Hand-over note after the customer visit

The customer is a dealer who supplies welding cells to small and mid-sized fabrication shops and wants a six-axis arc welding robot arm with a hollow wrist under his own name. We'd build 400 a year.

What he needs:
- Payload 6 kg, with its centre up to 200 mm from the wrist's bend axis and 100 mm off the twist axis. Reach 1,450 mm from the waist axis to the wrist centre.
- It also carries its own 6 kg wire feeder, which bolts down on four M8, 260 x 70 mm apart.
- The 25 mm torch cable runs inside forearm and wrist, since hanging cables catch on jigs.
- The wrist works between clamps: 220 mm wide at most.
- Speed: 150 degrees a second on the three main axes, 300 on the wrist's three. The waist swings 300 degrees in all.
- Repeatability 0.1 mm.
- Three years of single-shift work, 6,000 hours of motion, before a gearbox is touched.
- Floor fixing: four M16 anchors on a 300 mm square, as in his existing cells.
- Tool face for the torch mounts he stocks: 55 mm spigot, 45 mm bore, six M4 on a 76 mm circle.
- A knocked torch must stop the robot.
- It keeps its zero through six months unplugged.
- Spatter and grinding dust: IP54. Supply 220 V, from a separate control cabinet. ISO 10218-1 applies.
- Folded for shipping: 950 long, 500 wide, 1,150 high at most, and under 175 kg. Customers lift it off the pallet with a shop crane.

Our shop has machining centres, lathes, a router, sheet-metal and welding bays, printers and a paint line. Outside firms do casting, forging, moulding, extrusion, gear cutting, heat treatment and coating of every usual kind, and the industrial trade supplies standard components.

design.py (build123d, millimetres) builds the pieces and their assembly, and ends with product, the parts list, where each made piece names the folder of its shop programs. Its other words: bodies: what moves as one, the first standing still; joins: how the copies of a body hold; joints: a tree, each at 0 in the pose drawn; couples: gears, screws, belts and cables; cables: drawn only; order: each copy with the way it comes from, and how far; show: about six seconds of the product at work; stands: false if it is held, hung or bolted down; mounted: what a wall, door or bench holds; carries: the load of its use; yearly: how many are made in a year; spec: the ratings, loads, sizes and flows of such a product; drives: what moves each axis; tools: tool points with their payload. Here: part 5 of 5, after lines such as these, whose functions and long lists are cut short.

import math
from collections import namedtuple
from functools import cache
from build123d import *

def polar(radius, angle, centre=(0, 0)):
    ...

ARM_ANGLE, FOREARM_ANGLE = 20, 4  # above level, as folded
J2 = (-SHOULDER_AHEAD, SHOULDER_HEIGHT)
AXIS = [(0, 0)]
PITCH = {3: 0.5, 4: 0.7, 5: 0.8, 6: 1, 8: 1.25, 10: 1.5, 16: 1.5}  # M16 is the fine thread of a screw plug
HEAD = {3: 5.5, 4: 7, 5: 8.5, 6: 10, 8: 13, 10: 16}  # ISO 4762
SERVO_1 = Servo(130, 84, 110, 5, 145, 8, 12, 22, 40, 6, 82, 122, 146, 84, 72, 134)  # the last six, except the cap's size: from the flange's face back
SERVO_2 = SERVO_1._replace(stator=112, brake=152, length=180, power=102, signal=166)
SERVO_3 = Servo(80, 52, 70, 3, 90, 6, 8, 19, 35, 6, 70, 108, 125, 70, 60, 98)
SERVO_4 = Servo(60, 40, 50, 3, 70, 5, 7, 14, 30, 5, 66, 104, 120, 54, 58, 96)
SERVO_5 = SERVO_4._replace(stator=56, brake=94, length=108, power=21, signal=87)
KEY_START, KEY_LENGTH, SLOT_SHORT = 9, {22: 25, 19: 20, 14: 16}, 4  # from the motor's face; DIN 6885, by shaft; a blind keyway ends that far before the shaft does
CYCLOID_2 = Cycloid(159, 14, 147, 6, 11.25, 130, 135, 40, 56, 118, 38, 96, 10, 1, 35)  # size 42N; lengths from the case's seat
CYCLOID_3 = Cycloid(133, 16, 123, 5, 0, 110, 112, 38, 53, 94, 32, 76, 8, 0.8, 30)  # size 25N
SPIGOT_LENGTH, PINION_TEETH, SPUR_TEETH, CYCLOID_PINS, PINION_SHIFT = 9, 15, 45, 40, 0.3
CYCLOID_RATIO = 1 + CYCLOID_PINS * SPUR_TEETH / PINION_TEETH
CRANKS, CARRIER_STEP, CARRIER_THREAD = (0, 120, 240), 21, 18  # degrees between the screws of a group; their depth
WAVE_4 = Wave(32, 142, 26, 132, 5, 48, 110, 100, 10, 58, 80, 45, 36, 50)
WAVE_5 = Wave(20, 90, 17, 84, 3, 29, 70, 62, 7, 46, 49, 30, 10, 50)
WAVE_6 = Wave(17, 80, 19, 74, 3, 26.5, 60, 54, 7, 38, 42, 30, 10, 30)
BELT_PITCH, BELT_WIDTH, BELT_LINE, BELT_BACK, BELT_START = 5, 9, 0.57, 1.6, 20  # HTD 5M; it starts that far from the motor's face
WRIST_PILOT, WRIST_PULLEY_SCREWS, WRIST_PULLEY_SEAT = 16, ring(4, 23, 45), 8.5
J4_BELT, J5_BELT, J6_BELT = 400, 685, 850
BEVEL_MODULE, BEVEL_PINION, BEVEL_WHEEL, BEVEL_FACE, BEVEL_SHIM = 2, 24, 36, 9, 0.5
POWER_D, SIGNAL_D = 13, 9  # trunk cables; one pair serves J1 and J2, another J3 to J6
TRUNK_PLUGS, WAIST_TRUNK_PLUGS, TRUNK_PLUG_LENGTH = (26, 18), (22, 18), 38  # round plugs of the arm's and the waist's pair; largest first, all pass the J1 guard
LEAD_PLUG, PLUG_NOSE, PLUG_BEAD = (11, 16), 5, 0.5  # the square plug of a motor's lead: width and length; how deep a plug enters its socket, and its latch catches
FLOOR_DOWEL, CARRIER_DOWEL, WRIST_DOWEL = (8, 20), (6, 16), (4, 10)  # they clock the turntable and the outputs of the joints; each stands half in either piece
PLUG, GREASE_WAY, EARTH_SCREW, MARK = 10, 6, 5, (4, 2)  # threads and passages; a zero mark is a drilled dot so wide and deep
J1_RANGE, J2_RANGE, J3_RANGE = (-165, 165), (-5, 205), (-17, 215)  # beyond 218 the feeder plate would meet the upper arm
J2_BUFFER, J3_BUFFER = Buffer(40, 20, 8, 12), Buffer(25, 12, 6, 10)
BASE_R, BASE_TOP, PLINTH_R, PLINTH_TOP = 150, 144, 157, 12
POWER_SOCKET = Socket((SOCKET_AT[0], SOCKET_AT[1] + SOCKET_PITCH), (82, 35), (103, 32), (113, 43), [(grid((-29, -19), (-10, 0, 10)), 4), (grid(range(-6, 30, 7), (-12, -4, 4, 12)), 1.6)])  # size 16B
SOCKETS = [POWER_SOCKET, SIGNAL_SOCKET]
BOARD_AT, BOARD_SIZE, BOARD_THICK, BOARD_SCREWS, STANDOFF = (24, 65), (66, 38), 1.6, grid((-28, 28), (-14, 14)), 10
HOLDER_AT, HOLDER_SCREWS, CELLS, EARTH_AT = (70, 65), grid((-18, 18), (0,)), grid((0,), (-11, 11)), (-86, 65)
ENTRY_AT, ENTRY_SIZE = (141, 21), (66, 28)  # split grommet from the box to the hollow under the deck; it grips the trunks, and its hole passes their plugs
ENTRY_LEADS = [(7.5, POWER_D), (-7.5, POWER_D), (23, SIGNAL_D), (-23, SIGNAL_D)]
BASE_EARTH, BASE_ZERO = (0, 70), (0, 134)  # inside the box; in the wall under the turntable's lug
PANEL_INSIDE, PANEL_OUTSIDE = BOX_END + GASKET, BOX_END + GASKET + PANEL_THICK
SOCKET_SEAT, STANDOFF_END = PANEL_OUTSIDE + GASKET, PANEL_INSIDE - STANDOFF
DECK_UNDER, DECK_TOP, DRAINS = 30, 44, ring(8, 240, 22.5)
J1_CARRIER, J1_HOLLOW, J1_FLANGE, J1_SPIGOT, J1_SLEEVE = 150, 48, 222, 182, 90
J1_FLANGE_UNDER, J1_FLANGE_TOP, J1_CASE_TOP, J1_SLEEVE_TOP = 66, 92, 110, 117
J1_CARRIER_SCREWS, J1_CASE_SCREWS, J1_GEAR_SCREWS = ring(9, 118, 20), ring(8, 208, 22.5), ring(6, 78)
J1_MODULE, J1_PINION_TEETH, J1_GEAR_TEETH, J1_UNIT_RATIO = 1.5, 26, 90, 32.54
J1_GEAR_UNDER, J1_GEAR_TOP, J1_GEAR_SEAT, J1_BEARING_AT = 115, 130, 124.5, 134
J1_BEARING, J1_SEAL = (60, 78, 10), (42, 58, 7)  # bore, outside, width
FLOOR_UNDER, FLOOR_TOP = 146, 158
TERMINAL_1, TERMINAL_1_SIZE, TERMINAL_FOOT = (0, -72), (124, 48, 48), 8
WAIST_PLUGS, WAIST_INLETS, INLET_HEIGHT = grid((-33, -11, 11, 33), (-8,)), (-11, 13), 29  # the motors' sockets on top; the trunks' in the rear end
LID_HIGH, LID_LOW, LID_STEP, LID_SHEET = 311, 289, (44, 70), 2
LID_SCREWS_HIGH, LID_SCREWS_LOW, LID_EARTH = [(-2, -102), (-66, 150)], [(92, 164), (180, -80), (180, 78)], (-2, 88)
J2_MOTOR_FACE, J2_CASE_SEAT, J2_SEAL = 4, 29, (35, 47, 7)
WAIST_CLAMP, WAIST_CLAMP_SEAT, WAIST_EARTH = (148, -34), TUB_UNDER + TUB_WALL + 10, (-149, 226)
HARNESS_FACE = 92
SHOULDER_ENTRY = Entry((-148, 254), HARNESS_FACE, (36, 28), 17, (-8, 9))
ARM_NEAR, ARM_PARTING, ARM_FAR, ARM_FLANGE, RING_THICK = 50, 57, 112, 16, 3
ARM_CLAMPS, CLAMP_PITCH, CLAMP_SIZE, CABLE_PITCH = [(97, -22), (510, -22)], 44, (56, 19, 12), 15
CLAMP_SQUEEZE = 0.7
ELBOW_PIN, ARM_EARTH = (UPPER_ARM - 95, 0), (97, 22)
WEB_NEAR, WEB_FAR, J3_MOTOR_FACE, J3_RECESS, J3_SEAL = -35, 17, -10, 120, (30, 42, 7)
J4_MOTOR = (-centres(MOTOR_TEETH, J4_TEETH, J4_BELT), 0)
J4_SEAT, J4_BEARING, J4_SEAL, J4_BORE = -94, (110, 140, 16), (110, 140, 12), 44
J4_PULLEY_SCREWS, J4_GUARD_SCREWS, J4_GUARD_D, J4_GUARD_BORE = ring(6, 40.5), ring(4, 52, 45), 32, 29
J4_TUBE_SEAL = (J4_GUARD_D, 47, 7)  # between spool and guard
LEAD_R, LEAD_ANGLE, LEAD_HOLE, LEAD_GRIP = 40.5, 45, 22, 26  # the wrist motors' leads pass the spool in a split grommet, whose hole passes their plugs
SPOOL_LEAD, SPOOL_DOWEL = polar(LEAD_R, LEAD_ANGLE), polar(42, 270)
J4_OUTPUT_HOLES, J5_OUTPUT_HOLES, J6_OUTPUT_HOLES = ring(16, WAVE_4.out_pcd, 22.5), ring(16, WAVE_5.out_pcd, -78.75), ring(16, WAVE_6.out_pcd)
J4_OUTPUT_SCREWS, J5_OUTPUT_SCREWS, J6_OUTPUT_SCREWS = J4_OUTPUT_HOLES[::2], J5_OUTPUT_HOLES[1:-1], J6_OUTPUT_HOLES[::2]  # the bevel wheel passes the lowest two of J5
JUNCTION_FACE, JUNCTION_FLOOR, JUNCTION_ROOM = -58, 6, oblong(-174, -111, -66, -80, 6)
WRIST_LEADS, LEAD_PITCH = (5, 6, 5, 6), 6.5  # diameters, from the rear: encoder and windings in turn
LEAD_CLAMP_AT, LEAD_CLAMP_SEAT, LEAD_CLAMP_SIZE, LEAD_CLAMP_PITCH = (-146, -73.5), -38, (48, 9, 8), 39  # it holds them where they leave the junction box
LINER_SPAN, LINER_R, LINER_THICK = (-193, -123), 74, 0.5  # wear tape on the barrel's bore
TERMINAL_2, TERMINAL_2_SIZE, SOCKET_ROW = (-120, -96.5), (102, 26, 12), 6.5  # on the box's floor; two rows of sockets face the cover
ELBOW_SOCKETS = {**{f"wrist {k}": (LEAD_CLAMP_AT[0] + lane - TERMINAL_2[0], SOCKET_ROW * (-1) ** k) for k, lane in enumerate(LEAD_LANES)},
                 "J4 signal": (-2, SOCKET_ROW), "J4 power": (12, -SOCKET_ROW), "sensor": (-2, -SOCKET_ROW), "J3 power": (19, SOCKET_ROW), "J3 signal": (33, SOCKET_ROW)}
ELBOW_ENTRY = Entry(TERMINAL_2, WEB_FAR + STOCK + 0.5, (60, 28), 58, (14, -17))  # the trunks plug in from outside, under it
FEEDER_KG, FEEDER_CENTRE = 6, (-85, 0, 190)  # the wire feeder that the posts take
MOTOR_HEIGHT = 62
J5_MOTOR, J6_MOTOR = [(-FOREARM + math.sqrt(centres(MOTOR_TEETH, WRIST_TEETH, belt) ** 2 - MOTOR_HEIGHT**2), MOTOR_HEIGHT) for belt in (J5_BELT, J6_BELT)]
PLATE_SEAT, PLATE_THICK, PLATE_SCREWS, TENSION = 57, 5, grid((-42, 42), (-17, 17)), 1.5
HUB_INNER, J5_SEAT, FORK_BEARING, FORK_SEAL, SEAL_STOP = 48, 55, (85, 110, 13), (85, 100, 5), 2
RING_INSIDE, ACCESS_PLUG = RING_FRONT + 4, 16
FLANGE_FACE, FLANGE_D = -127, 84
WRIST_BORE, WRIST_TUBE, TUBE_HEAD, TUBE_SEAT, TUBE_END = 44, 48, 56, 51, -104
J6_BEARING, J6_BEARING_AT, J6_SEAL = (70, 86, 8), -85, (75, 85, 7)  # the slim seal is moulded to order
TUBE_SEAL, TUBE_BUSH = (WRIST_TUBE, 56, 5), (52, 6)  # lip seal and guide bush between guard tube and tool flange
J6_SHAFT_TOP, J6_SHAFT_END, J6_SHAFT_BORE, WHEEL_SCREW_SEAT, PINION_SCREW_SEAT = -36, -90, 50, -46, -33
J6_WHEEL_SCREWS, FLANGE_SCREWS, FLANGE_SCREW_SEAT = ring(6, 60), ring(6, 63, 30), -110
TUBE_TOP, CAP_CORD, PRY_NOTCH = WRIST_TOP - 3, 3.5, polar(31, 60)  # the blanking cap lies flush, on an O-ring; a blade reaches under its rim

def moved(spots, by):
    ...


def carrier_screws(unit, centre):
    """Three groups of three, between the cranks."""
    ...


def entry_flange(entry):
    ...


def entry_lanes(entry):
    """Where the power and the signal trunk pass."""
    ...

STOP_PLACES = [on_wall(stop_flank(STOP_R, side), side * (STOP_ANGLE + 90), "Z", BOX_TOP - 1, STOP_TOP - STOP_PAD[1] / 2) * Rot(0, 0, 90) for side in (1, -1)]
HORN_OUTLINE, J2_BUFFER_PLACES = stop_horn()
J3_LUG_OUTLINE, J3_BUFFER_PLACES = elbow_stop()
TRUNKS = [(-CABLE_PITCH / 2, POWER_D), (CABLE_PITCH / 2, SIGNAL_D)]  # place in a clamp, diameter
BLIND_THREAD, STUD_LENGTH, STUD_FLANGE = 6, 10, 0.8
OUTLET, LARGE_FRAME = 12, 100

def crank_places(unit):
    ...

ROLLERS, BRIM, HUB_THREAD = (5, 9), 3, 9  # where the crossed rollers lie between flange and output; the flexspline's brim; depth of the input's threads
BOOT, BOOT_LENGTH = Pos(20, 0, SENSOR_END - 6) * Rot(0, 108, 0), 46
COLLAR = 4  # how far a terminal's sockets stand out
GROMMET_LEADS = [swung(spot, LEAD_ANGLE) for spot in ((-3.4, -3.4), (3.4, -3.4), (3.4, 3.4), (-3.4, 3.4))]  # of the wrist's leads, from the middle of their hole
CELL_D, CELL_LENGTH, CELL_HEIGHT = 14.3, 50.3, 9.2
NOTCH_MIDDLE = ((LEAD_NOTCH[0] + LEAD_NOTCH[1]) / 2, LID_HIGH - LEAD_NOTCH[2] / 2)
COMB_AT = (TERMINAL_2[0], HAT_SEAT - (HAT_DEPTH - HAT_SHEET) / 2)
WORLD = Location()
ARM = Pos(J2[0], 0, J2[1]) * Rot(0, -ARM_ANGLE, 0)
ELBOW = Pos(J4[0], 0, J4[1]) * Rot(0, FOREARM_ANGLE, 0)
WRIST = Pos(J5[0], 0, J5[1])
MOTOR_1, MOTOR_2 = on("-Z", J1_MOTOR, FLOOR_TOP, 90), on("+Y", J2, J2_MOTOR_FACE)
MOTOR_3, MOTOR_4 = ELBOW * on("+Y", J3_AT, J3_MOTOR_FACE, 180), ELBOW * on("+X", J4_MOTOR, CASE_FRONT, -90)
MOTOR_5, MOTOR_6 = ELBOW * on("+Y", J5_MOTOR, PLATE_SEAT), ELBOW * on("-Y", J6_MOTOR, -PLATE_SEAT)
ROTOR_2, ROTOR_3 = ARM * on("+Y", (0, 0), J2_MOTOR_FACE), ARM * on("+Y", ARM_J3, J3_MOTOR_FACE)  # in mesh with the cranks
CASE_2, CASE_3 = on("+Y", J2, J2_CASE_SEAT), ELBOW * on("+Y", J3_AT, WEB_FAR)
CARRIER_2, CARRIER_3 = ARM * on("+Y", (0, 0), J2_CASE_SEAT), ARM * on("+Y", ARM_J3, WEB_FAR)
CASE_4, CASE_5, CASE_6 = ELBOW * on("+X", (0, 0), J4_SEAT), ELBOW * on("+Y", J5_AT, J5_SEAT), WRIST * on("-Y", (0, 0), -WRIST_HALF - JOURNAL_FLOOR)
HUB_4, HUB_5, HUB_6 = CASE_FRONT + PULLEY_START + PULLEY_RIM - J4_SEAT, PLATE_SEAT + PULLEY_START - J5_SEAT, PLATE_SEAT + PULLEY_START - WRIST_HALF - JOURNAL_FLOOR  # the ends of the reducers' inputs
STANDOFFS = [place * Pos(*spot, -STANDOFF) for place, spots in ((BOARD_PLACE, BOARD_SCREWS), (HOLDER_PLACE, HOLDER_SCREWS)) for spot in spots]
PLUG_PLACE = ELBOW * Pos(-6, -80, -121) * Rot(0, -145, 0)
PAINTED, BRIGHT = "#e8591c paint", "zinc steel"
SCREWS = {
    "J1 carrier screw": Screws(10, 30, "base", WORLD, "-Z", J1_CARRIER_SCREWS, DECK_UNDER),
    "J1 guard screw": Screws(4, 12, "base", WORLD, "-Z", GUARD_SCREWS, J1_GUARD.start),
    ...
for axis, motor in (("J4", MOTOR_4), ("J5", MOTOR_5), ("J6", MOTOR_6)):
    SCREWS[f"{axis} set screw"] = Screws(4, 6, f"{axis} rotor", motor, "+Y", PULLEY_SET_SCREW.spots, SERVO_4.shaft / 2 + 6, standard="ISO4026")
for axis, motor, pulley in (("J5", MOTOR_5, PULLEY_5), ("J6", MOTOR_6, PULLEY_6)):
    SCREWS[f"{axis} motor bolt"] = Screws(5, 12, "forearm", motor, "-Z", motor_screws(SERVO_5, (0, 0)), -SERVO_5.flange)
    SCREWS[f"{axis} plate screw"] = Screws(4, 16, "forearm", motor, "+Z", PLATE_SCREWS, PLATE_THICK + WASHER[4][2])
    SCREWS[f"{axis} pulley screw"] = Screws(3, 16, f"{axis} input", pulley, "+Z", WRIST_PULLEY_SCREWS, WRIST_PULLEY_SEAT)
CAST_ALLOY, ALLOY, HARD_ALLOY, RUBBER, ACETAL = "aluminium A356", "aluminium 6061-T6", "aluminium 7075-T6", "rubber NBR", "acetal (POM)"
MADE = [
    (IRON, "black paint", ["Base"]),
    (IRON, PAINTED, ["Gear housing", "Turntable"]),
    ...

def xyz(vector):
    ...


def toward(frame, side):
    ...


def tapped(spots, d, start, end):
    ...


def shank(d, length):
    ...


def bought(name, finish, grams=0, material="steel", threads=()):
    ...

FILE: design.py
def servo_pieces(axis, servo, rating, grams, finish="black paint"):
    name = f"AC servo motor 220 V {rating}, {4000 if servo.frame > 60 else 6000} rpm at most, {servo.frame} frame, with 24 V brake and 23 bit absolute encoder"
    name += f", ordered with a short shaft {servo.shaft} x {servo.shaft_length}" * (servo.frame > LARGE_FRAME)
    parts = {"stator": bought(name, finish, round(0.58 * grams)), "brake": bought(name, "black paint", round(0.19 * grams)), "encoder": bought(name, "black plastic", round(0.03 * grams), "PA6"),
             "rotor": bought(name, "steel", round(0.2 * grams), threads=tapped(AXIS, 5, servo.shaft_length, servo.shaft_length - 14)),
             "key": bought(f"parallel key DIN 6885 A {servo.key} x {servo.key} x {KEY_LENGTH[servo.shaft]}", "steel")}
    parts |= {"power gland": bought(name, "nickel", 30, "brass"), "encoder gland": bought(name, "nickel", 18, "brass")} if axis in ("J1", "J2") else {}
    parts |= {"tie screw": bought(name, BRIGHT)} if axis in TIES else {}
    return {f"{axis} {part}": words for part, words in parts.items()}


def cycloid_pieces(axis, unit, size, grams):
    name, holes = f"cycloidal reducer {size}, ratio {CYCLOID_RATIO:g}", tapped(carrier_screws(unit, (0, 0)), unit.out_screw, unit.length, unit.length - CARRIER_THREAD)
    return {f"{axis} case": bought(name, "blackened steel", round(0.36 * grams)), f"{axis} carrier": bought(name, "steel", round(0.55 * grams), threads=holes),
            f"{axis} crank": bought(name, "steel", round(0.03 * grams)), f"{axis} output seal": bought(name, "black rubber", 25, RUBBER),
            f"{axis} O-ring": {"bought": f"ORING {unit.spigot - 3}x2"}}


def wave_pieces(axis, unit, grams, output_holes, hub, pulley_screws):
    name = f"strain wave reducer size {unit.size}, hat type, ratio {unit.ratio}, sealed, with crossed-roller output bearing and a hollow input shaft on its own bearings"
    face = unit.flange_length - unit.length
    return {f"{axis} flexspline": bought(name, "blackened steel", grams[0]), f"{axis} circular spline": bought(name, "steel", grams[1], threads=tapped(output_holes, unit.screw, face, face + unit.thread)),
            f"{axis} wave generator": bought(name, "steel", grams[2], threads=tapped(pulley_screws, 3, hub, hub - HUB_THREAD))}


def entry_pieces(place, entry, grams):
    name = "split cable entry frame IP54, {} x {} x {}".format(*entry_flange(entry), entry.height) + f", with gasket and slit strain-relief grommet for {POWER_D} and {SIGNAL_D} mm"
    return {f"{place} entry": bought(name, "black plastic", grams, "PA6-GF30"), f"{place} entry grommet": bought(name, "black rubber", material=RUBBER), f"{place} entry gasket": bought(name, "black rubber", material=RUBBER)}


def bearing_pieces(axis, kind, size, grams):
    return {f"{axis} {part} ring": bought("{} {} x {} x {}".format(kind, *size), "steel", grams // 2) for part in ("inner", "outer")}


def seal(size):
    return bought("radial shaft seal NBR {} x {} x {}".format(*size), "black rubber", size[1] // 4, RUBBER)


def diamond_pin(size):
    return bought("diamond locating pin {} x {}, hardened and ground, shank u6, head g6".format(*size), "steel")


TIES = {"J2": 12, "J3": 4, "J4": 4}
J1_REDUCER, BEVEL_SET = f"hollow cycloidal reducer 50C, ratio {J1_UNIT_RATIO}", f"bevel gear set m{BEVEL_MODULE}, {BEVEL_PINION} to {BEVEL_WHEEL}, case-hardened and lapped"
TORCH_MOUNT = "torch mount with collision sensor 24 V, normally closed"
PIECES = {
    **{name: {"folder": name.lower().replace(" ", "_"), "material": material, "finish": finish} for material, finish, names in MADE for name in names},
    **servo_pieces("J1", SERVO_1, "1 kW 4 Nm", 7500), **servo_pieces("J2", SERVO_2, "1.5 kW 6 Nm", 9000), **servo_pieces("J3", SERVO_3, "750 W 2.4 Nm", 3400),
    **servo_pieces("J4", SERVO_4, "400 W 1.27 Nm", 1700, "aluminium"), **servo_pieces("J5", SERVO_5, "200 W 0.64 Nm", 1300, "aluminium"), **servo_pieces("J6", SERVO_5, "200 W 0.64 Nm", 1300, "aluminium"),
    "J1 case": bought(J1_REDUCER, "blackened steel", 6500),
    "J1 carrier": bought(J1_REDUCER, "steel", 7400, threads=tapped(J1_CARRIER_SCREWS, 10, DECK_TOP, DECK_TOP + 19)),
    "J1 sleeve": bought(J1_REDUCER, "steel", 600, threads=tapped(J1_GEAR_SCREWS, 5, J1_SLEEVE_TOP, J1_CASE_TOP - 2.5)),
    "J1 output seal": bought(J1_REDUCER, "black rubber", 40, RUBBER),
    "J1 O-ring": {"bought": f"ORING {J1_SPIGOT - 3}x2"},
    **cycloid_pieces("J2", CYCLOID_2, "42N", 6300), **cycloid_pieces("J3", CYCLOID_3, "25N", 3800),
    **wave_pieces("J4", WAVE_4, (950, 1300, 850), J4_OUTPUT_HOLES, HUB_4, J4_PULLEY_SCREWS), **wave_pieces("J5", WAVE_5, (280, 490, 210), J5_OUTPUT_HOLES, HUB_5, WRIST_PULLEY_SCREWS),
    **wave_pieces("J6", WAVE_6, (400, 150, 130), J6_OUTPUT_HOLES, HUB_6, WRIST_PULLEY_SCREWS),
    **bearing_pieces("J1", "ball bearing 6812", J1_BEARING, 104), **bearing_pieces("J4", "ball bearing 6822-2RS", J4_BEARING, 500),
    **bearing_pieces("J5", "ball bearing 6817-2RS", FORK_BEARING, 270), **bearing_pieces("J6", "crossed roller bearing", J6_BEARING, 100),
    "J1 tube seal": seal(J1_SEAL), "J2 input seal": seal(J2_SEAL), "J3 input seal": seal(J3_SEAL), "J4 seal": seal(J4_SEAL), "J5 seal": seal(FORK_SEAL), "J6 seal": seal(J6_SEAL),
    "J4 tube seal": seal(J4_TUBE_SEAL), "J6 tube seal": seal(TUBE_SEAL),
    **{f"{axis} belt": bought(f"timing belt HTD {length}-5M-{BELT_WIDTH}", "black rubber", length // 28, "rubber CR") for axis, length in (("J4", J4_BELT), ("J5", J5_BELT), ("J6", J6_BELT))},
    "Bevel pinion": bought(BEVEL_SET + ", solid pinion", "steel", 115),
    "Bevel wheel": bought(BEVEL_SET + ", wheel", "steel", 240, threads=tapped(J6_WHEEL_SCREWS, 3, J6_SHAFT_TOP, J6_SHAFT_TOP + 7.5)),
    "Collision sensor": bought(TORCH_MOUNT, "aluminium", 460, "aluminium"),
    "Torch holder": bought(TORCH_MOUNT, "black plastic", 260, "PA6"),
    "Torch contact": bought(TORCH_MOUNT, "brass", 25, "brass"),
    "Sensor plug": bought("inline plug and socket, 2 poles, 24 V", "#4fc4a8 plastic", 8, "PA6"),
    "Socket": bought("heavy-duty connector 16B, bulkhead housing with modular insert, 6 poles 40 A, 24 poles 10 A and earth, 250 V", "grey paint", 290, "aluminium"),
    "Signal socket": bought("heavy-duty connector 10B, bulkhead housing with insert, 42 poles and earth, 10 A", "grey paint", 220, "aluminium"),
    "Signal socket gasket": bought("flange gasket NBR for bulkhead housing 10B", "black rubber", 3, RUBBER),
    **{f"{axis} buffer": bought(f"polyurethane stop buffer {size.d} x {size.height} on a steel plate with stud M{size.thread}", "black rubber", grams, "TPU", shank(size.thread, size.stud))
       for axis, size, grams in (("J2", J2_BUFFER, 55), ("J3", J3_BUFFER, 16))},
    "Socket gasket": bought("flange gasket NBR for bulkhead housing 16B", "black rubber", 3, RUBBER),
    "Waist terminal": bought("plug-in distribution block IP65, 2 keyed inlets of 10 poles and 4 keyed sockets, 250 V 20 A", "grey plastic", 240, "PA6"),
    "Elbow terminal": bought("plug-in distribution block IP65, 2 keyed inlets of 19 poles and 9 keyed sockets, 250 V 9 A", "grey plastic", 80, "PA6"),
    "Lead plug": bought("keyed latching connector, up to 6 poles, 250 V 9 A, crimped on its lead", "white plastic", 3, "PA6"),
    "Power trunk plug": bought("keyed round push-pull connector, 26 across, 19 poles, 250 V 9 A, moulded on its trunk", "black plastic", 45, "PA6"),
    "Signal trunk plug": bought("keyed round push-pull connector, 18 across, 19 poles, 60 V 3 A, moulded on its trunk", "black plastic", 20, "PA6"),
    **entry_pieces("Shoulder", SHOULDER_ENTRY, 20), **entry_pieces("Elbow", ELBOW_ENTRY, 60),
    "Spool grommet": bought(f"split grommet with strain relief for a {LEAD_HOLE} mm hole, 2 x 5 and 2 x 6 mm", "black rubber", 10, RUBBER),
    "Barrel liner": bought(f"self-adhesive nylon wear tape {LINER_SPAN[1] - LINER_SPAN[0]} x {LINER_THICK}", "white plastic", 17, "PA6") | {"flexible": True},
    "Access plug": bought(f"screw plug M{ACCESS_PLUG} x 1.5 with sealing ring", PAINTED, 14, "brass", shank(ACCESS_PLUG, 6)),
    "Lower comb": bought("split cable entry grommet strip, 3, 6 and 5 mm", "black rubber", 10, RUBBER),
    "Upper comb": bought("split cable entry grommet strip, 5 and 6 mm", "black rubber", 10, RUBBER),
    "Lid grommet": bought("split cable entry grommet, 8 and 6 mm", "black rubber", 5, RUBBER),
    "Base grommet": bought(f"split cable entry grommet with strain relief, 2 x {POWER_D} and 2 x {SIGNAL_D} mm", "black rubber", 16, RUBBER),
    "Cell holder": bought("holder for two AA cells, with leads", "black plastic", 12, "PP"),
    "Cell": bought("primary lithium cell ER14505 3.6 V 2.7 Ah", "#5a3fa0 plastic", 18),
    "Standoff": bought(f"tapped weld stud ISO 13918 IT M3, 5 x {STANDOFF}", "steel", threads=tapped(AXIS, 3, STANDOFF, STANDOFF - BLIND_THREAD)),
    "Earth stud": bought(f"weld stud ISO 13918 PT M4 x {STUD_LENGTH}", "steel", threads=[{"male": True, "d": 4, "pitch": PITCH[4], "from": [0, 0, STUD_FLANGE], "to": [0, 0, STUD_LENGTH]}]),
    "Earth nut": {"bought": "ISO4032 M4"}, "Dowel": {"bought": "ISO2338 {}x{}".format(*FLOOR_DOWEL)}, "Diamond pin": diamond_pin(FLOOR_DOWEL),
    "Cap O-ring": {"bought": f"ORING {WRIST_BORE - 6}x{CAP_CORD}"}, "Carrier dowel": diamond_pin(CARRIER_DOWEL), "Wrist dowel": diamond_pin(WRIST_DOWEL),
    "Reel nut": {"bought": "ISO4032 M10", "finish": BRIGHT}, "Reel washer": {"bought": "ISO7089 M10", "finish": BRIGHT},
    "Feeder washer": {"bought": "ISO7089 M8", "finish": "blackened steel"}, "Post nut": {"bought": "ISO4035 M8", "finish": "blackened steel"},
    "J4 motor washer": {"bought": "ISO7089 M5"}, "J4 motor nut": {"bought": "ISO4032 M5"}, "Plate washer": {"bought": "ISO7089 M4"},
    **{name: {"bought": f"{row.standard} M{row.d}x{row.length}", "finish": row.finish} for name, row in SCREWS.items()},
}
PIECES["Post screw"] = bought("cap screw DIN 912 M8 x 45, threaded to the head", "blackened steel", threads=shank(8, 45))
PIECES["Socket screw"] = PIECES["Hatch screw"] = bought("sealing cap screw M4 x 10, with an O-ring under its head", BRIGHT, threads=shank(4, 10))
# The inlets of J1 to J3 are tapped through, so their plugs seat and seal on their heads
PIECES |= {f"{axis} grease plug": bought(f"sealing cap screw M{PLUG} x 10, with an O-ring under its head", "blackened steel", threads=shank(PLUG, 10)) for axis in ("J1", "J2", "J3")}
COUNT = {name: len(row.spots) for name, row in SCREWS.items()} | {f"{axis} tie screw": count for axis, count in TIES.items()} | {"J2 crank": 3, "J3 crank": 3, "Plate washer": 8, "Standoff": len(STANDOFFS)}
COUNT |= dict.fromkeys(["Stop buffer", "Cell", "Access plug", "Pulley flange", "J2 buffer", "J3 buffer", "Motor plate", "Forearm gasket"], 2) | {"Harness clamp": 3, "Carrier dowel": 4, "Wrist dowel": 5, "Lead plug": len(ELBOW_SOCKETS)}
COUNT |= dict.fromkeys(["Feeder washer", "Feeder post", "Post nut", "J4 motor washer", "J4 motor nut"], 4)


def copies(*names):
    """All copies of these pieces; a name that ends in a number is one copy."""
    return [copy for name in names for copy in ([name] if name not in PIECES else [f"{name}-{k + 1}" for k in range(COUNT.get(name, 1))])]


def stator(axis):
    return [name for part in ("stator", "brake", "encoder", "power gland", "encoder gland", "tie screw") if (name := f"{axis} {part}") in PIECES]


def entry_parts(place):
    return [f"{place} entry{part}" for part in ("", " grommet", " gasket")]


ELBOW_PLUGS = ["Lead plug", "Power trunk plug", "Signal trunk plug"]
BODIES = {
    "base": ["Base"],
    "turntable": ["Gear housing", "Turntable", "J1 case", "J1 output seal", "J1 O-ring", "J1 outer ring", "J1 tube seal", *stator("J1"), "Waist terminal", "Dowel", "Diamond pin", "Harness clamp-3", "Lid grommet", "Lid",
                  "Earth nut-2", "Reel nut", "Reel washer", *entry_parts("Shoulder"), *stator("J2"), "J2 case", "J2 output seal", "J2 O-ring", "J2 input seal", "J2 buffer"],
    "upper arm": ["Upper arm", "J2 carrier", "J3 carrier", "J2 pressure ring", "J3 pressure ring", "Harness clamp-1", "Harness clamp-2", "Carrier dowel-2", "Carrier dowel-3"],
    "elbow": ["Elbow", *stator("J3"), "J3 case", "J3 output seal", "J3 O-ring", "J3 input seal", "J3 buffer", *entry_parts("Elbow"), "Elbow terminal", *ELBOW_PLUGS, "Lead clamp", "Barrel liner",
              "Junction gasket", "Junction cover", "Lower comb", "Upper comb",
              "Sensor plug", "Feeder plate", "Feeder washer", "Feeder post", "Post nut", *stator("J4"), "J4 motor washer", "J4 motor nut", "J4 belt", "J4 flexspline", "Belt gasket", "Belt cover", "J4 guard", "J4 outer ring", "J4 seal"],
    "forearm": ["Forearm", "J4 spool", "J4 circular spline", "J4 inner ring", *stator("J5"), *stator("J6"), "Motor plate", "Plate washer", "J5 belt", "J6 belt", "J5 flexspline", "J5 outer ring", "J5 seal",
                "J4 tube seal", "Spool grommet", "Access plug", "Carrier dowel-4", "Wrist dowel-1", "Forearm gasket", "Near cover", "Far cover"],
    "wrist": ["Wrist housing", "J5 circular spline", "J5 inner ring", "Wrist journal", "J6 flexspline", "J6 outer ring", "J6 seal", "Wrist cap", "Wrist guard", "Blanking cap", "Cap O-ring", "Wrist dowel-2"],
    "tool": ["J6 shaft", "Bevel wheel", "J6 inner ring", "J6 tube seal", "Guide bush", "Tool flange", "Wrist dowel-3", "Wrist dowel-4", "Wrist dowel-5", "Torch adapter", "Collision sensor", "Torch holder", "Torch contact"],
    "J1 input": ["J1 sleeve", "Centre gear", "J1 inner ring"],
    **{f"J{k} rotor": [f"J{k} rotor", f"J{k} key", f"J{k} pinion" if k < 4 else f"Motor pulley-{k - 3}"] for k in range(1, 7)},
    **{f"{axis} crank {k}": [f"{axis} crank-{k}"] for axis in ("J2", "J3") for k in (1, 2, 3)},
    "J4 input": ["J4 wave generator", "J4 pulley"], "J5 input": ["J5 wave generator", "Pulley flange-1", "Wrist pulley-1"], "J6 input": ["J6 wave generator", "Pulley flange-2", "Wrist pulley-2"],
    "J6 pinion": ["J6 circular spline", "Pinion hub", "Bevel shim", "Bevel pinion"],
}


def hinge(name, carrier, frame, side="+Z", moves=None, limits=None):
    return {"name": name, "type": "hinge", "on": carrier, "moves": moves or name, "at": xyz(frame.position), "axis": xyz(toward(frame, side)), **({"range": limits} if limits else {})}


STRAIGHT = 90 + FOREARM_ANGLE  # J5 with the tool in line with the forearm
JOINTS = [
    hinge("J1", "base", Pos(0, 0, J1_FLANGE_UNDER), "+Z", "turntable", list(J1_RANGE)),
    hinge("J2", "turntable", CASE_2, "-Z", "upper arm", list(J2_RANGE)),
    hinge("J3", "upper arm", CASE_3, "+Z", "elbow", list(J3_RANGE)),
    hinge("J4", "elbow", CASE_4, "+Z", "forearm", [-180, 180]),
    hinge("J5", "forearm", CASE_5, "+Z", "wrist", [STRAIGHT - 130, STRAIGHT + 130]),
    hinge("J6", "wrist", WRIST * Pos(0, 0, J6_BEARING_AT), "-Z", "tool", [-360, 360]),
    hinge("J1 input", "turntable", Pos(0, 0, J1_BEARING_AT)), hinge("J1 rotor", "turntable", MOTOR_1, "-Z"),
    hinge("J2 rotor", "turntable", ROTOR_2, "-Z"), hinge("J3 rotor", "elbow", ROTOR_3),
    *(hinge(f"J2 crank {k}", "upper arm", CARRIER_2 * place, "-Z") for k, place in enumerate(crank_places(CYCLOID_2), 1)),
    *(hinge(f"J3 crank {k}", "upper arm", CARRIER_3 * place) for k, place in enumerate(crank_places(CYCLOID_3), 1)),
    hinge("J4 input", "elbow", CASE_4), hinge("J4 rotor", "elbow", MOTOR_4),
    hinge("J5 input", "forearm", CASE_5), hinge("J5 rotor", "forearm", MOTOR_5),
    hinge("J6 pinion", "wrist", CASE_6, "-Z"), hinge("J6 input", "wrist", CASE_6, "-Z"), hinge("J6 rotor", "forearm", MOTOR_6, "-Z"),
]


def couple(follows, drive, between, **words):
    return {"follows": follows, "drive": drive, "between": copies(*between), **words}


# Bending J5 also turns J6, since its belt passes that joint; the controller cancels this, and the couples leave it out
COUPLES = [
    couple("J1 input", "J1", ["J1 sleeve", "J1 carrier"], ratio=-J1_UNIT_RATIO, unit=True),
    couple("J1 rotor", "J1 input", ["J1 pinion", "Centre gear"], ratio=-J1_GEAR_TEETH / J1_PINION_TEETH),
    *(couple(f"{axis} crank {k}", axis, [f"{axis} crank-{k}", f"{axis} {part}"], ratio=sense * CYCLOID_PINS, unit=True) for axis, part, sense in (("J2", "carrier", -1), ("J3", "case", 1)) for k in (1, 2, 3)),
    *(couple(f"{axis} rotor", axis, [f"{axis} pinion", f"{axis} crank-1"], ratio=sense * CYCLOID_RATIO, planet=True) for axis, sense in (("J2", 1), ("J3", -1))),
    couple("J6 pinion", "J6", ["Bevel pinion", "Bevel wheel"], ratio=BEVEL_WHEEL / BEVEL_PINION),
    *(couple(f"{axis} input", drive, [f"{axis} wave generator", f"{axis} circular spline"], ratio=unit.ratio + 1, unit=True) for axis, drive, unit in (("J4", "J4", WAVE_4), ("J5", "J5", WAVE_5), ("J6", "J6 pinion", WAVE_6))),
    *(couple(f"J{k} rotor", f"J{k} input", [f"Motor pulley-{k - 3}", pulley], belt=f"J{k} belt-1") for k, pulley in ((4, "J4 pulley"), (5, "Wrist pulley-1"), (6, "Wrist pulley-2"))),
]
# rated and peak N m: the lesser of motor x ratio x efficiency and the reducer's own rating; degrees a second.
# Stretched out with payload and wire feeder the arm asks 465 of J2 and 177 of J3. J2's motor gives 580 without a break; the 412 is its reducer's figure for
# 6000 hours of turning, and is passed only beyond about 1300 of reach. Collar and hub take no larger size.
DRIVES = {"J1": (360, 1080, 175), "J2": (412, 1029, 175), "J3": (230, 612, 185), "J4": (76, 216, 330), "J5": (25, 56, 360), "J6": (13, 24, 600)}
# One ring of each ball bearing is pressed before its joint is closed; the other slides on, so that no force passes the balls.
PRESSED = [("J1 tube seal", "Gear housing"), ("J2 input seal", "Turntable"), ("J3 input seal", "Elbow"), ("J4 outer ring", "Elbow"), ("J4 seal", "Elbow"),
           ("J5 outer ring", "Forearm"), ("J5 seal", "Forearm"), ("J6 seal", "Wrist cap"), ("J6 tube seal", "Tool flange"), ("Guide bush", "Tool flange"),
           ("J4 tube seal", "J4 spool"), ("Spool grommet", "J4 spool"), ("Carrier dowel-4", "J4 spool"), ("Wrist dowel-5", "Torch adapter"),
           ("Wrist guard", "Wrist housing"), ("Cap O-ring", "Wrist guard"), ("Base grommet", "Base"), ("J1 inner ring", "Centre gear"), ("Dowel", "Gear housing"), ("Diamond pin", "Gear housing"),
           ("Carrier dowel-1", "Base"), ("Carrier dowel-2", "Upper arm"), ("Carrier dowel-3", "Upper arm"),
           ("Wrist dowel-1", "J4 spool"), ("Wrist dowel-2", "Wrist housing"), ("Wrist dowel-3", "J6 shaft"), ("Wrist dowel-4", "Tool flange")]
JOINS = [[copy, f"{seat}-1", "press"] for name, seat in PRESSED for copy in copies(name)]
JOINS += [[copy, seat, "glue"] for names, seat in ((["Stop buffer"], "Base-1"), (["Barrel liner"], "Elbow-1"), (["Lower comb", "Upper comb"], "Junction cover-1")) for copy in copies(*names)]
PANEL_STUDS, HATCH_STUDS = copies("Standoff")[:len(BOARD_SCREWS)] + copies("Earth stud"), copies("Standoff")[len(BOARD_SCREWS):]
JOINS += [[copy, plate, "weld"] for studs, plate in ((PANEL_STUDS, "Connector panel-1"), (HATCH_STUDS, "Battery hatch-1")) for copy in studs]
JOINS += [[copy, seat, "snap"] for names, seat in ((["Cell"], "Cell holder-1"), (ELBOW_PLUGS, "Elbow terminal-1")) for copy in copies(*names)]


def put(names, frame=WORLD, side=None, travel=60):
    return {"put": copies(*names), **({"from": xyz(toward(frame, side)), "travel": travel} if side else {})}


def screw_in(*names):
    return [put([name], SCREWS[name].frame, SCREWS[name].side, SCREWS[name].length + 10) for name in names]


def group(name, *steps):
    return {"group": name, "steps": [step for entry in steps for step in (entry if isinstance(entry, list) else [entry])]}


def motor_group(axis, rotor, wheel, screw, *more):
    """A motor with its key and its pinion or pulley."""
    return group(f"{axis} motor", put([*stator(axis), f"{axis} rotor"]), put([f"{axis} key"], rotor, "+X", 15), put([wheel], rotor, "+Z", 50), screw_in(screw), *more)


def wave_parts(axis):
    return [f"{axis} {part}" for part in ("circular spline", "flexspline", "wave generator")]


def rings(axis):
    return [f"{axis} inner ring", f"{axis} outer ring"]


def cycloid_steps(axis, case, buffers):
    return [put([f"{axis} input seal"], case, "+Z"), group(f"{axis} reducer", put([f"{axis} {part}" for part in ("case", "carrier", "crank", "output seal")]), put([f"{axis} O-ring"], case, "-Z", 20)),
            put([f"@{axis} reducer"], case, "+Z"), *screw_in(f"{axis} case screw", f"{axis} outlet plug"),
            *(put([f"{axis} buffer-{k}"], place, "+Z", 20) for k, place in enumerate(buffers, 1))]


def wrist_drive(axis, motor, k):
    """Motor on its plate, pulley and belt; the plate slides to tension the belt."""
    return [motor_group(axis, motor, f"Motor pulley-{k + 1}", f"{axis} set screw", put([f"Motor plate-{k}"], motor, "+Z"), screw_in(f"{axis} motor bolt")), put([f"@{axis} motor"], motor, "+Z", 150),
            put([f"Plate washer-{4 * k - n}" for n in range(4)], motor, "+Z"), *screw_in(f"{axis} plate screw"), put([f"Pulley flange-{k}"], motor, "+Z"),
            put([f"Wrist pulley-{k}"], motor, "+Z"), *screw_in(f"{axis} pulley screw"),
            {"put": [f"{axis} belt-1"], "in_place": "wound"}]  # an endless belt is slipped on before it is tensioned


# The base stands on an open trestle while J1 is screwed to it from below. Metal faces that close a greased or sealed room get liquid gasket.
# J1 is filled until the grease covers the centre gear and wets its bearing: about 650 g.
ORDER = group(
    "robot", put(["Base"]), {"put": ["Base grommet-1"], "path": [[40, 0, 0], [0, 0, 40], [80, 0, 0]]}, put(["Carrier dowel-1"], WORLD, "+Z"), screw_in("J1 drain plug", "Base earth screw"),
    [put([f"Stop buffer-{k}"], place, "+Z", 20) for k, place in enumerate(STOP_PLACES, 1)],
    group("waist", put(["Gear housing"]), put(["J1 tube seal"], WORLD, "+Z"),
          group("J1 reducer", put(["J1 case", "J1 carrier", "J1 sleeve", "J1 output seal"]), put(["J1 O-ring"], WORLD, "+Z"), put(["Centre gear"], WORLD, "+Z"), screw_in("Centre gear screw"), put(rings("J1"), WORLD, "+Z")),
          put(["@J1 reducer"], WORLD, "-Z", 80), screw_in("J1 case screw"),
          put(["Waist terminal", "Dowel", "Diamond pin"], WORLD, "+Z"), screw_in("Waist terminal screw"), put(["Turntable"], WORLD, "+Z", 200), screw_in("Floor screw")),
    put(["@waist"], WORLD, "+Z", 140), screw_in("J1 carrier screw"), put(["J1 guard"], WORLD, "-Z", 180), screw_in("J1 guard screw"),
    motor_group("J1", MOTOR_1, "J1 pinion", "J1 set screw"), {"put": ["@J1 motor"], "path": [[0, 0, 48], [20, 0, 0], [0, 0, 160]]}, put([f"J1 motor bolt-{k}" for k in (1, 2, 4)], WORLD, "+Z", 180),
    {"put": ["J1 motor bolt-3"], "path": [[0, 0, 100], [3, -3, 0], [0, 0, 80]]}, put(["J1 grease plug-1"], WORLD, "+Z", 180), {"put": ["J1 grease plug-2"], "path": [[0, 0, 60], [4, 0, 0], [0, 0, 120]]},
    group("panel", put(["Connector panel"]), put(PANEL_STUDS, WORLD, "-X"), put(["Socket gasket", "Signal socket gasket"], WORLD, "+X"), put(["Socket", "Signal socket"], WORLD, "+X"), screw_in("Socket screw"),
          put(["Battery board", "Earth nut"], WORLD, "-X"), screw_in("Board screw")),
    put(["Panel gasket"], WORLD, "+X"), put(["@panel"], WORLD, "+X"), screw_in("Panel screw"),
    group("hatch", put(["Battery hatch"]), put(HATCH_STUDS, WORLD, "-X"), put(["Cell holder"], WORLD, "-X"), screw_in("Holder screw"), put(["Cell"], WORLD, "-X")),
    put(["Hatch gasket"], WORLD, "+X"), put(["@hatch"], WORLD, "+X"), screw_in("Hatch screw"),
    cycloid_steps("J2", CASE_2, J2_BUFFER_PLACES),
    group("arm", put(["Upper arm"]), put(["Carrier dowel-2", "Carrier dowel-3"], WORLD, "-Y")), put(["@arm"], WORLD, "+Y", 120), put(["J2 pressure ring"], WORLD, "+Y"), screw_in("J2 carrier screw"),
    motor_group("J2", ROTOR_2, "J2 pinion", "J2 pinion screw"), put(["@J2 motor"], WORLD, "-Y", 220), screw_in("J2 motor bolt", "J2 grease plug"),

    group("fore", put(["Elbow"]), cycloid_steps("J3", CASE_3, [ELBOW * place for place in J3_BUFFER_PLACES]), {"put": ["Barrel liner-1"], "in_place": "wound"}, put(rings("J4"), ELBOW, "-X"),
          group("J4 reducer", put(["J4 spool"]), put(["Wrist dowel-1", "J4 tube seal"], ELBOW, "+X"), put(["Carrier dowel-4", "Spool grommet"], ELBOW, "-X"), put(wave_parts("J4"), ELBOW, "+X"),
                [{"put": [f"J4 output screw-{k}"], "path": [xyz(toward(ELBOW, "-X") * 20), xyz((ELBOW * Pos(0, *spot)).position - ELBOW.position)]} for k, spot in enumerate(J4_OUTPUT_SCREWS, 1)]),
          put(["@J4 reducer"], ELBOW, "+X", 220), screw_in("J4 case screw"), put(["J4 seal"], ELBOW, "-X"), put(["J4 pulley"], ELBOW, "+X"), screw_in("J4 pulley screw"),
          motor_group("J4", MOTOR_4, "Motor pulley-1", "J4 set screw"), put(["@J4 motor"], ELBOW, "-X"), put(["J4 motor bolt"], ELBOW, "-X", 140), put(["J4 motor washer"], ELBOW, "+X"), put(["J4 motor nut"], ELBOW, "+X"),
          {"put": ["J4 belt-1"], "in_place": "wound"},  # slipped on like the others
          group("fork", put(["Forearm"]), put(["J5 seal"], WORLD, "-Y"), put(rings("J5"), WORLD, "-Y")), put(["@fork"], ELBOW, "-X"), screw_in("Spool screw"), put(["Access plug"], ELBOW, "-X", 20),
          group("hand", put(["Wrist housing"]), put(["Wrist dowel-2"], WORLD, "+Y"), screw_in("Wrist grease plug")),
          put(["@hand"], WORLD, "-X", 150), put(wave_parts("J5"), WORLD, "+Y"), screw_in("J5 case screw"), put(["J5 output screw"], WORLD, "-Y", 130),
          group("spindle", put(["J6 shaft"]), put(["Wrist dowel-3"], WORLD, "-Z"), put(["Bevel wheel"], WORLD, "+Z"), screw_in("Bevel wheel screw"), put(rings("J6"), WORLD, "-Z")), put(["@spindle"], WORLD, "-Z", 90),
          group("cap", put(["Wrist cap"]), put(["J6 seal"], WORLD, "-Z")), put(["@cap"], WORLD, "-Z"), screw_in("Wrist cap screw"),
          group("flange", put(["Tool flange"]), put(["Guide bush"], WORLD, "+Z"), put(["J6 tube seal"], WORLD, "+Z"), put(["Wrist dowel-4"], WORLD, "-Z")), put(["@flange"], WORLD, "-Z"), screw_in("Flange screw"),
          put(["Wrist guard"], WORLD, "+Z", 180), group("plug", put(["Blanking cap"]), put(["Cap O-ring"], WORLD, "-Z", 20)), put(["@plug"], WORLD, "+Z"),
          group("J6 reducer", put(wave_parts("J6")), put(["Pinion hub"], WORLD, "+Y"), screw_in("J6 output screw"), put(["Bevel shim"], WORLD, "+Y"), put(["Bevel pinion"], WORLD, "+Y"), screw_in("Bevel pinion screw"),
                put(["Wrist journal"], WORLD, "+Y")),
          put(["@J6 reducer"], WORLD, "-Y"), screw_in("J6 case screw"), wrist_drive("J5", MOTOR_5, 1), wrist_drive("J6", MOTOR_6, 2)),
    put(["@fore"], WORLD, "-Y", 200), put(["J3 pressure ring"], WORLD, "+Y"), screw_in("J3 carrier screw"),
    motor_group("J3", ROTOR_3, "J3 pinion", "J3 pinion screw"), put(["@J3 motor"], WORLD, "-Y", 150), screw_in("J3 motor bolt", "J3 grease plug"),
    put(["Elbow terminal"], WORLD, "-Y", 100), screw_in("Elbow terminal screw"), put(["Lead plug"], WORLD, "-Y", 80), put(["Lead clamp"], WORLD, "-Y", 40), screw_in("Lead clamp screw"),
    put(["Power trunk plug", "Signal trunk plug"], WORLD, "+Y"), put(entry_parts("Elbow"), WORLD, "+Y"), put(entry_parts("Shoulder"), WORLD, "+Y"), screw_in("Elbow entry screw", "Shoulder entry screw"),
    put(["Harness clamp-1", "Harness clamp-2"], WORLD, "+Y"), put(["Harness clamp-3"], WORLD, "+Z", 130), put(["Waist clamp screw"], WORLD, "+Z", 140),
    screw_in("Clamp screw", "Waist earth screw", "Arm earth screw"), put(["Lid grommet"], WORLD, "+Z", 30),
    group("lid", put(["Lid"]), screw_in("Lid earth screw"), put(["Earth nut-2"], WORLD, "-Z")), put(["@lid"], WORLD, "+Z", 25), screw_in("Upper lid screw", "Lower lid screw"),
    group("reel", put(["Reel bolt-1"]), put(["Reel nut"], WORLD, "+Y"), put(["Reel washer"], WORLD, "+Y")), put(["@reel"], WORLD, "-Y"), put(["Reel bolt-2"], WORLD, "-Y"),
    put(["Junction gasket"], WORLD, "-Y", 12), group("hat", put(["Junction cover"]), put(["Lower comb", "Upper comb"], WORLD, "+Y", 20)), put(["@hat"], WORLD, "-Y", 12), screw_in("Junction screw"),
    put(["Belt gasket"], ELBOW, "+X"), put(["Belt cover"], ELBOW, "+X"), screw_in("Belt cover screw"), put(["J4 guard"], ELBOW, "+X", 130), screw_in("J4 guard screw"),
    put(["Forearm gasket-1"], WORLD, "-Y"), put(["Near cover"], WORLD, "-Y"), screw_in("Near cover screw"), put(["Forearm gasket-2"], WORLD, "+Y"), put(["Far cover"], WORLD, "+Y"), screw_in("Far cover screw"),
    put(["Feeder plate"], ELBOW, "+Z"), put(["Feeder washer", "Feeder post"], ELBOW, "+Z"), put(["Post nut"], ELBOW, "+Z"), screw_in("Feeder screw", "Post screw"),
    group("adapter", put(["Torch adapter"]), put(["Wrist dowel-5"], WORLD, "-Z")), put(["@adapter"], WORLD, "-Z"), screw_in("Adapter screw"),
    put(["Collision sensor", "Torch holder", "Torch contact"], WORLD, "-Z"), put(["Sensor screw"], WORLD, "-Z", 90), put(["Sensor plug"], WORLD, "-Y"),
)["steps"]

FRAMES = {"upper arm": ARM, "elbow": ELBOW, "forearm": ELBOW, "tool": WRIST}


def cable(d, *legs, finish="black rubber"):
    """Each leg is a body and corners (x, y, z) in its frame; a fourth number is a bend radius other than the least."""
    stops = [(body, (FRAMES.get(body, WORLD) * Pos(corner[:3])).position, (*corner, 3.1 * d)[3]) for body, *bends in legs for corner in bends]
    ways = [(b[1] - a[1]).normalized() for a, b in zip(stops, stops[1:])]
    points = [(*stops[0][:2], ways[0])]
    for (body, corner, radius), before, after in zip(stops[1:], ways, ways[1:]):
        half = math.radians(before.get_angle(after)) / 2
        points += [(body, corner - before * radius * math.tan(half), before), (body, corner + after * radius * math.tan(half), after)]
    points.append((*stops[-1][:2], ways[-1]))
    return {"d": d, "finish": finish, "through": [[body, xyz(spot), xyz(along)] for body, spot, along in points]}


def waist_plug(k, height):
    """The way down into a socket of the waist's terminal."""
    spot = moved(WAIST_PLUGS, TERMINAL_1)[k]
    return (*spot, height), (*spot, FLOOR_TOP + TERMINAL_1_SIZE[2])


def elbow_plug(name, bend=COMB_AT[1]):
    """The way out of a plug on the elbow's terminal to the first bend, in the middle of the junction cover if no other is given."""
    [(x, z)] = moved([ELBOW_SOCKETS[name]], TERMINAL_2)
    return (x, JUNCTION_FLOOR - TERMINAL_2_SIZE[2] - LEAD_PLUG[1], z), (x, bend, z)


def through_comb(name, height):
    """The same, and on through a grommet of the cover to that height."""
    plug, bend = elbow_plug(name)
    return plug, bend, (*bend[:2], height)


IN_GUARD = [(-1, 6.7), (-12, 4.7)]  # where the power and the signal trunk of the waist rise; the arm's lie opposite


def rise(k, side):
    """From a socket, round a service loop that lets the panel come 120 off the box, through the base's grommet and under the deck to the J1 guard; k is 0 for power, 1 for signal."""
    (x, y), lane, height, low = IN_GUARD[k], side * ENTRY_LEADS[2 * k][0], SOCKETS[k].at[1], TRUNKS[k][1] / 2 + 1
    if k == 0:
        start, wide = -20 + 8 * side, side * 108
        loop = [(*corner, 3 * POWER_D) for corner in ((188, start, height), (188, wide, height), (192, wide, 16), (192, lane, ENTRY_AT[1]))]
        under = [(85, side * y, low)]
    else:
        start, wide = -33 + 17 * side, side * 108
        loop = [(174, start, height), (174, start, 96), (174, wide, 96), (180, wide, ENTRY_AT[1]), (180, lane, ENTRY_AT[1], 3 * SIGNAL_D)]
        under = [(95, side * 70, low), (x, side * 70, low)]
    return ("base", (INSERT_BACK, start, height), *loop, (122, lane, ENTRY_AT[1]), *under, (x, side * y, low))


def waist_trunk(k):
    """Up through J1, in a slack loop round the rear of the tub, and through the clamp to the waist's terminal."""
    (offset, d), inlet = TRUNKS[k], (TERMINAL_1[1] + WAIST_INLETS[k], FLOOR_TOP + INLET_HEIGHT)
    lane, seat, rear = WAIST_CLAMP[1] + offset, WAIST_CLAMP_SEAT + (d - CLAMP_SQUEEZE) / 2, 196 - 13 * k
    out = [(*IN_GUARD[k], seat + 13 * k), (75 + 10 * k, 7 - 11 * k, seat + 13 * k), (125 + 10 * k, 48 - 14 * k, seat), (rear, 48 - 14 * k, seat)]
    return cable(d, rise(k, 1), ("turntable", *out, (rear, lane, seat), (122, lane, seat), (72, *inlet), (TERMINAL_1_SIZE[0] / 2 - 12, *inlet)))


def arm_trunk(k):
    """Up through J1 and in a slack bow to the shoulder's entry; then round J2, through the upper arm and round J3 to the elbow's terminal."""
    (offset, d), (x, z), (u, v) = TRUNKS[k], entry_lanes(SHOULDER_ENTRY)[k], entry_lanes(ELBOW_ENTRY)[k]
    lane, face, out = ARM_CLAMPS[0][1] - offset, ARM_FAR + (d - CLAMP_SQUEEZE) / 2, 165 + 14 * k
    bow = [(IN_GUARD[k][0], -IN_GUARD[k][1], 208 - 16 * k), (-95 + 9 * k, -76 + 26 * k, 222 - 12 * k), (x, -60 + 20 * k, z)]
    return cable(d, rise(k, -1), ("turntable", *bow, (x, out, z, 45), (x - 12, out, 450 - 18 * k, 45)),
                 ("upper arm", (62, face, lane), (150, face, lane), (215, 88, lane), (372, 88, lane), (435, face, lane), (540, face, lane), (635 + 14 * k, out, lane, 41)),
                 ("elbow", (20, out, -105 + 8 * k, 45), (u, out - 30, v, 45), (u, ELBOW_ENTRY.face + TRUNK_PLUG_LENGTH, v)))


COIL_R, COIL_PITCH, COIL_WRAP = 43, 26.5, 540 - LEAD_ANGLE  # half a turn of J4 either way draws the coil in to 32 or lets it out to 68


def wrist_lead(k, *onward):
    """From the elbow's terminal through the clamp, in a slack coil round the spool, and through its grommet to a plug of a wrist motor."""
    d, (y, z) = WRIST_LEADS[k], moved(GROMMET_LEADS, SPOOL_LEAD)[k]
    plug, (x, lane, low) = elbow_plug(f"wrist {k}", LEAD_CLAMP_SEAT - (d - CLAMP_SQUEEZE) / 2)
    coil = [(x - COIL_PITCH * turn / 360, *polar(COIL_R / math.cos(math.radians(20)), 180 - turn), COIL_R - 8) for turn in range(10, COIL_WRAP - 30, 40)]
    return cable(d, ("elbow", plug, (x, lane, low), (x, lane, -45), *coil[:-1], coil[-1][:3]), ("forearm", (x - COIL_PITCH * COIL_WRAP / 360, y, z), (onward[0], y, z), *onward[1:]))


J5_OUTLET, J6_OUTLET = [motor[0] + SERVO_5.frame / 2 + OUTLET / 2 for motor in (J5_MOTOR, J6_MOTOR)]
POWER_LANE, SIGNAL_LANE = PLATE_SEAT - SERVO_5.power, PLATE_SEAT - SERVO_5.signal  # of J5's plugs; J6's lie opposite


def hank(centre, radius, y):
    """The spare length of the sensor's lead, tied up in two turns on the far side of the barrel"""
    spots = [polar(radius / math.cos(math.pi / 6), angle, centre) for angle in range(30, 631, 60)]
    return [(x, y + k, z, radius - 5) for k, (x, z) in enumerate(spots)]


EARTH_WIRE, EARTH_LUG = "#b5c422 plastic", HEAD[EARTH_SCREW] / 2
INSERT_BACK, BOOT_END = SOCKET_SEAT - 14, [tuple((BOOT * Pos(0, 0, BOOT_LENGTH + run)).position) for run in (0, 40)]
PLUG_ENDS = [tuple((ELBOW.inverse() * PLUG_PLACE * Pos(0, 0, run)).position) for run in (-14, 0, 28, 38)]
SEAM = [(-21, 108, 53, -20, 73, -39), (-11, 104, 46, -13, 77, -23), (0, 102, 44, 0, 79, 0), (11, 104, 46, 13, 77, 23), (21, 108, 53, 20, 73, 39)]
OVER_START, OVER_END = (-22, 101, 51, -17, 68, -36), (22, 101, 51, 17, 68, 36)


def motion(angles, seconds):
    return {"move": dict(zip(DRIVES, angles)), "seconds": seconds}


product = {
    "name": "Six-axis arc welding robot, 6 kg, 1450 mm",
    "yearly": 400,
    "pieces": PIECES,
    "bodies": {body: copies(*names, *(name for name, row in SCREWS.items() if row.body == body)) for body, names in BODIES.items()},
    "joins": JOINS,
    "joints": JOINTS,
    "couples": COUPLES,
    "drives": [{"joint": axis, "by": copies(f"{axis} stator", f"{axis} rotor"), "rated": rated, "peak": peak, "speed": speed, "brake": True, **({"with": "J5"} if axis == "J6" else {})}
               for axis, (rated, peak, speed) in DRIVES.items()],
    "tools": [{"on": "Tool flange-1", "at": xyz((WRIST * Pos(0, 0, FLANGE_FACE)).position), "payload_kg": 6},
              {"on": "Feeder plate-1", "at": xyz((ELBOW * Pos(*FEEDER_CENTRE)).position), "payload_kg": FEEDER_KG}],
    "carries": [{"on": ["Feeder plate-1"], "newtons": 10 * FEEDER_KG}],
    # The drives, the safety relays and the two-channel stop button stand in the control cabinet; a stop cuts the drives and lets the brakes fall in.
    # Rails from the cabinet:  motors 3 x 220 V PWM, one drive each, by Socket-1 (J1 and J2 on its 40 A poles) and the power trunks; fused in the cabinet
    #                          brakes 24 V 3 A, one relay output each, by the same trunks
    #                          earth by Socket-1 to the stud and the base; by the trunks to each motor's frame, which bonds its link by a bare face; by wires to lid and upper arm
    #                          encoders 5 V 1 A and six serial lines, collision sensor 24 V 20 mA to a safety input, by Signal socket-1 and the signal trunks
    # Rail from the cells:     encoder counters 3.6 V 0.3 mA, by a fuse and a diode for each cell on the battery board, and the signal trunks
    # Rated and peak current:  J1 4 and 12 A, J2 6 and 18 A, from the waist's terminal; J3 3 and 9 A, J4 2.5 and 7.5 A, J5 and J6 1.5 and 4.5 A, from the elbow's.
    #                          Each motor has one lead for windings and brake and one for its encoder.
    # Power trunks, 13 mm:     the waist's has 7 x 1.5 and 3 x 0.5 mm2, the arm's 4 x 0.75, 9 x 0.5 and 5 x 0.34; each bundle is under 9 mm before screen and jacket.
    # All four trunks are torsion cable for 360 degrees a metre. Each has 600 or more free between the base's grommet and its clamp or entry, so J1 twists it 275 a metre.
    "cables": [
        waist_trunk(0), waist_trunk(1), arm_trunk(0), arm_trunk(1),
        cable(4, ("base", (INSERT_BACK, -70, POWER_SOCKET.at[1]), (209, -70, POWER_SOCKET.at[1]), (209, *EARTH_AT), (PANEL_INSIDE - STUD_LENGTH, *EARTH_AT)), finish=EARTH_WIRE),
        cable(4, ("base", (230, EARTH_AT[0] + 2, EARTH_AT[1]), (230, -40, EARTH_AT[1]), (200, -5, 60), (200, 75, 45), (160, 75, 55), (BASE_R + 4, 30, BASE_EARTH[1]), (BASE_R + 4, EARTH_LUG, BASE_EARTH[1])), finish=EARTH_WIRE),
        # The holder's lead lets the hatch come 70 off the panel.
        cable(2.5, ("base", (SOCKET_SEAT - STANDOFF - CELL_HEIGHT - 2.5, HOLDER_AT[0], 91), (208, HOLDER_AT[0], 91), (208, HOLDER_AT[0], 36), (208, 48, 36), (208, 48, BOARD_AT[1] + 20), (208, BOARD_AT[0], BOARD_AT[1] + 20),
                    (STANDOFF_END - BOARD_THICK, BOARD_AT[0], BOARD_AT[1] + 20)), finish="red plastic"),
        cable(2.5, ("base", (STANDOFF_END - BOARD_THICK, BOARD_AT[0], BOARD_AT[1] - 20), (208, BOARD_AT[0], BOARD_AT[1] - 20), (208, -10, 45), (INSERT_BACK, -10, 45)), finish="red plastic"),
        cable(8, ("turntable", (0, 20, FLOOR_TOP + SERVO_1.power), (0, -30, FLOOR_TOP + SERVO_1.power), *waist_plug(2, 234))),
        cable(6, ("turntable", (0, 52, FLOOR_TOP + SERVO_1.signal), (0, 0, FLOOR_TOP + SERVO_1.signal), *waist_plug(3, 262))),
        cable(8, ("turntable", (J2[0] + 67, -98, J2[1]), (-18, -98, J2[1], 32), (-24, -138, NOTCH_MIDDLE[1]), (-24, -66, NOTCH_MIDDLE[1]), *waist_plug(1, 235))),
        cable(6, ("turntable", (J2[0] + 35, -162, J2[1]), (-22, -162, J2[1], 55), (-36, -166, NOTCH_MIDDLE[1]), (-36, -72, NOTCH_MIDDLE[1]), *waist_plug(0, 235))),
        cable(6, ("elbow", *through_comb("J3 power", -155), (38, -62, -154), (38, -102, -155), (-112, -102, -157), (-112, -62, -160), (-74, -62, -162), (-74, -70, -200), (-52, -70, -200))),
        cable(5, ("elbow", *through_comb("J3 signal", -147), (34, -68, -148), (34, -100, -149), (-106, -104, -151), (-106, -71, -153), (-66, -72, -154), (-70, -108, -200), (-52, -108, -200))),
        cable(6, ("elbow", *through_comb("J4 power", -44), (-105, J4_MOTOR[0], -36), (-130, J4_MOTOR[0], -36))),
        cable(5, ("elbow", *through_comb("J4 signal", -46.5), (-152, -100, -47), (-204, J4_MOTOR[0], -80), (-202, J4_MOTOR[0], -36), (-184, J4_MOTOR[0], -36))),
        wrist_lead(0, -268, (-295, 28, 24), (J5_OUTLET, 26, 24), (J5_OUTLET, 5, MOTOR_HEIGHT), (J5_OUTLET, SIGNAL_LANE + 8, MOTOR_HEIGHT)),
        wrist_lead(1, -268, (-295, POWER_LANE, 26), (J5_OUTLET, POWER_LANE, 26), (J5_OUTLET, POWER_LANE, MOTOR_HEIGHT - 8)),
        wrist_lead(2, J6_OUTLET, (J6_OUTLET, -SIGNAL_LANE, MOTOR_HEIGHT - 8)),
        wrist_lead(3, -274, (J6_OUTLET, -8, MOTOR_HEIGHT), (J6_OUTLET, 8 - POWER_LANE, MOTOR_HEIGHT)),
        # The sensor's lead stays outside and is 1630 long: 940 span the straight wrist, and the hank is let out for a turn of J6 (290) and half a turn of J4 (250).
        cable(5, ("tool", BOOT_END[0], (*BOOT_END[1], 200)),
              ("elbow", (-378, 0, -291, 410), (-150, 36, -168, 30), (-160, 86, -120, 30), (-150, 86, -62, 30), *hank((-180, 0), 45, 85), (-135, 96, -45, 40), (-26, 96, -48, 30), (-26, -30, -48), (-26, -52, 2), (-14, -84, -4), PLUG_ENDS[0], PLUG_ENDS[1])),
        cable(3, ("elbow", *through_comb("sensor", -121), (-118, -74, -142), (-50, -80, -143), PLUG_ENDS[3], PLUG_ENDS[2])),
        cable(3, ("turntable", (LID_EARTH[0], LID_EARTH[1] - 3.5, LID_HIGH - 1.6), (LID_EARTH[0], 30, LID_HIGH - 1.6), (-22, -20, 290), (-8, -58, 255), (-8, -58, FLOOR_TOP + TERMINAL_1_SIZE[2] - COLLAR)), finish=EARTH_WIRE),
        cable(4, ("turntable", (WAIST_EARTH[0], HARNESS_FACE + EARTH_SCREW, WAIST_EARTH[1]), (WAIST_EARTH[0], 126, WAIST_EARTH[1]), (-176, 126, 246), (-180, 126, 470, 30)),
              ("upper arm", (40, ARM_FAR + 4, ARM_EARTH[1]), (ARM_EARTH[0] - EARTH_LUG, ARM_FAR + 2.5, ARM_EARTH[1])), finish=EARTH_WIRE),
    ],
    "order": ORDER,
    "show": [
        motion(OVER_START, 1.5), motion(SEAM[0], 0.4), *({**motion(angles, 0.6), "steady": True} for angles in SEAM[1:]), motion(OVER_END, 0.4), motion((0,) * 6, 1.5),
    ],
    "spec": {"grams": 155000, "volts": 220, "ip": 54, "mates": [["Tool flange-1", "PCD 76"]]},
    "stands": False,
    "mounted": ["Base-1"],
}
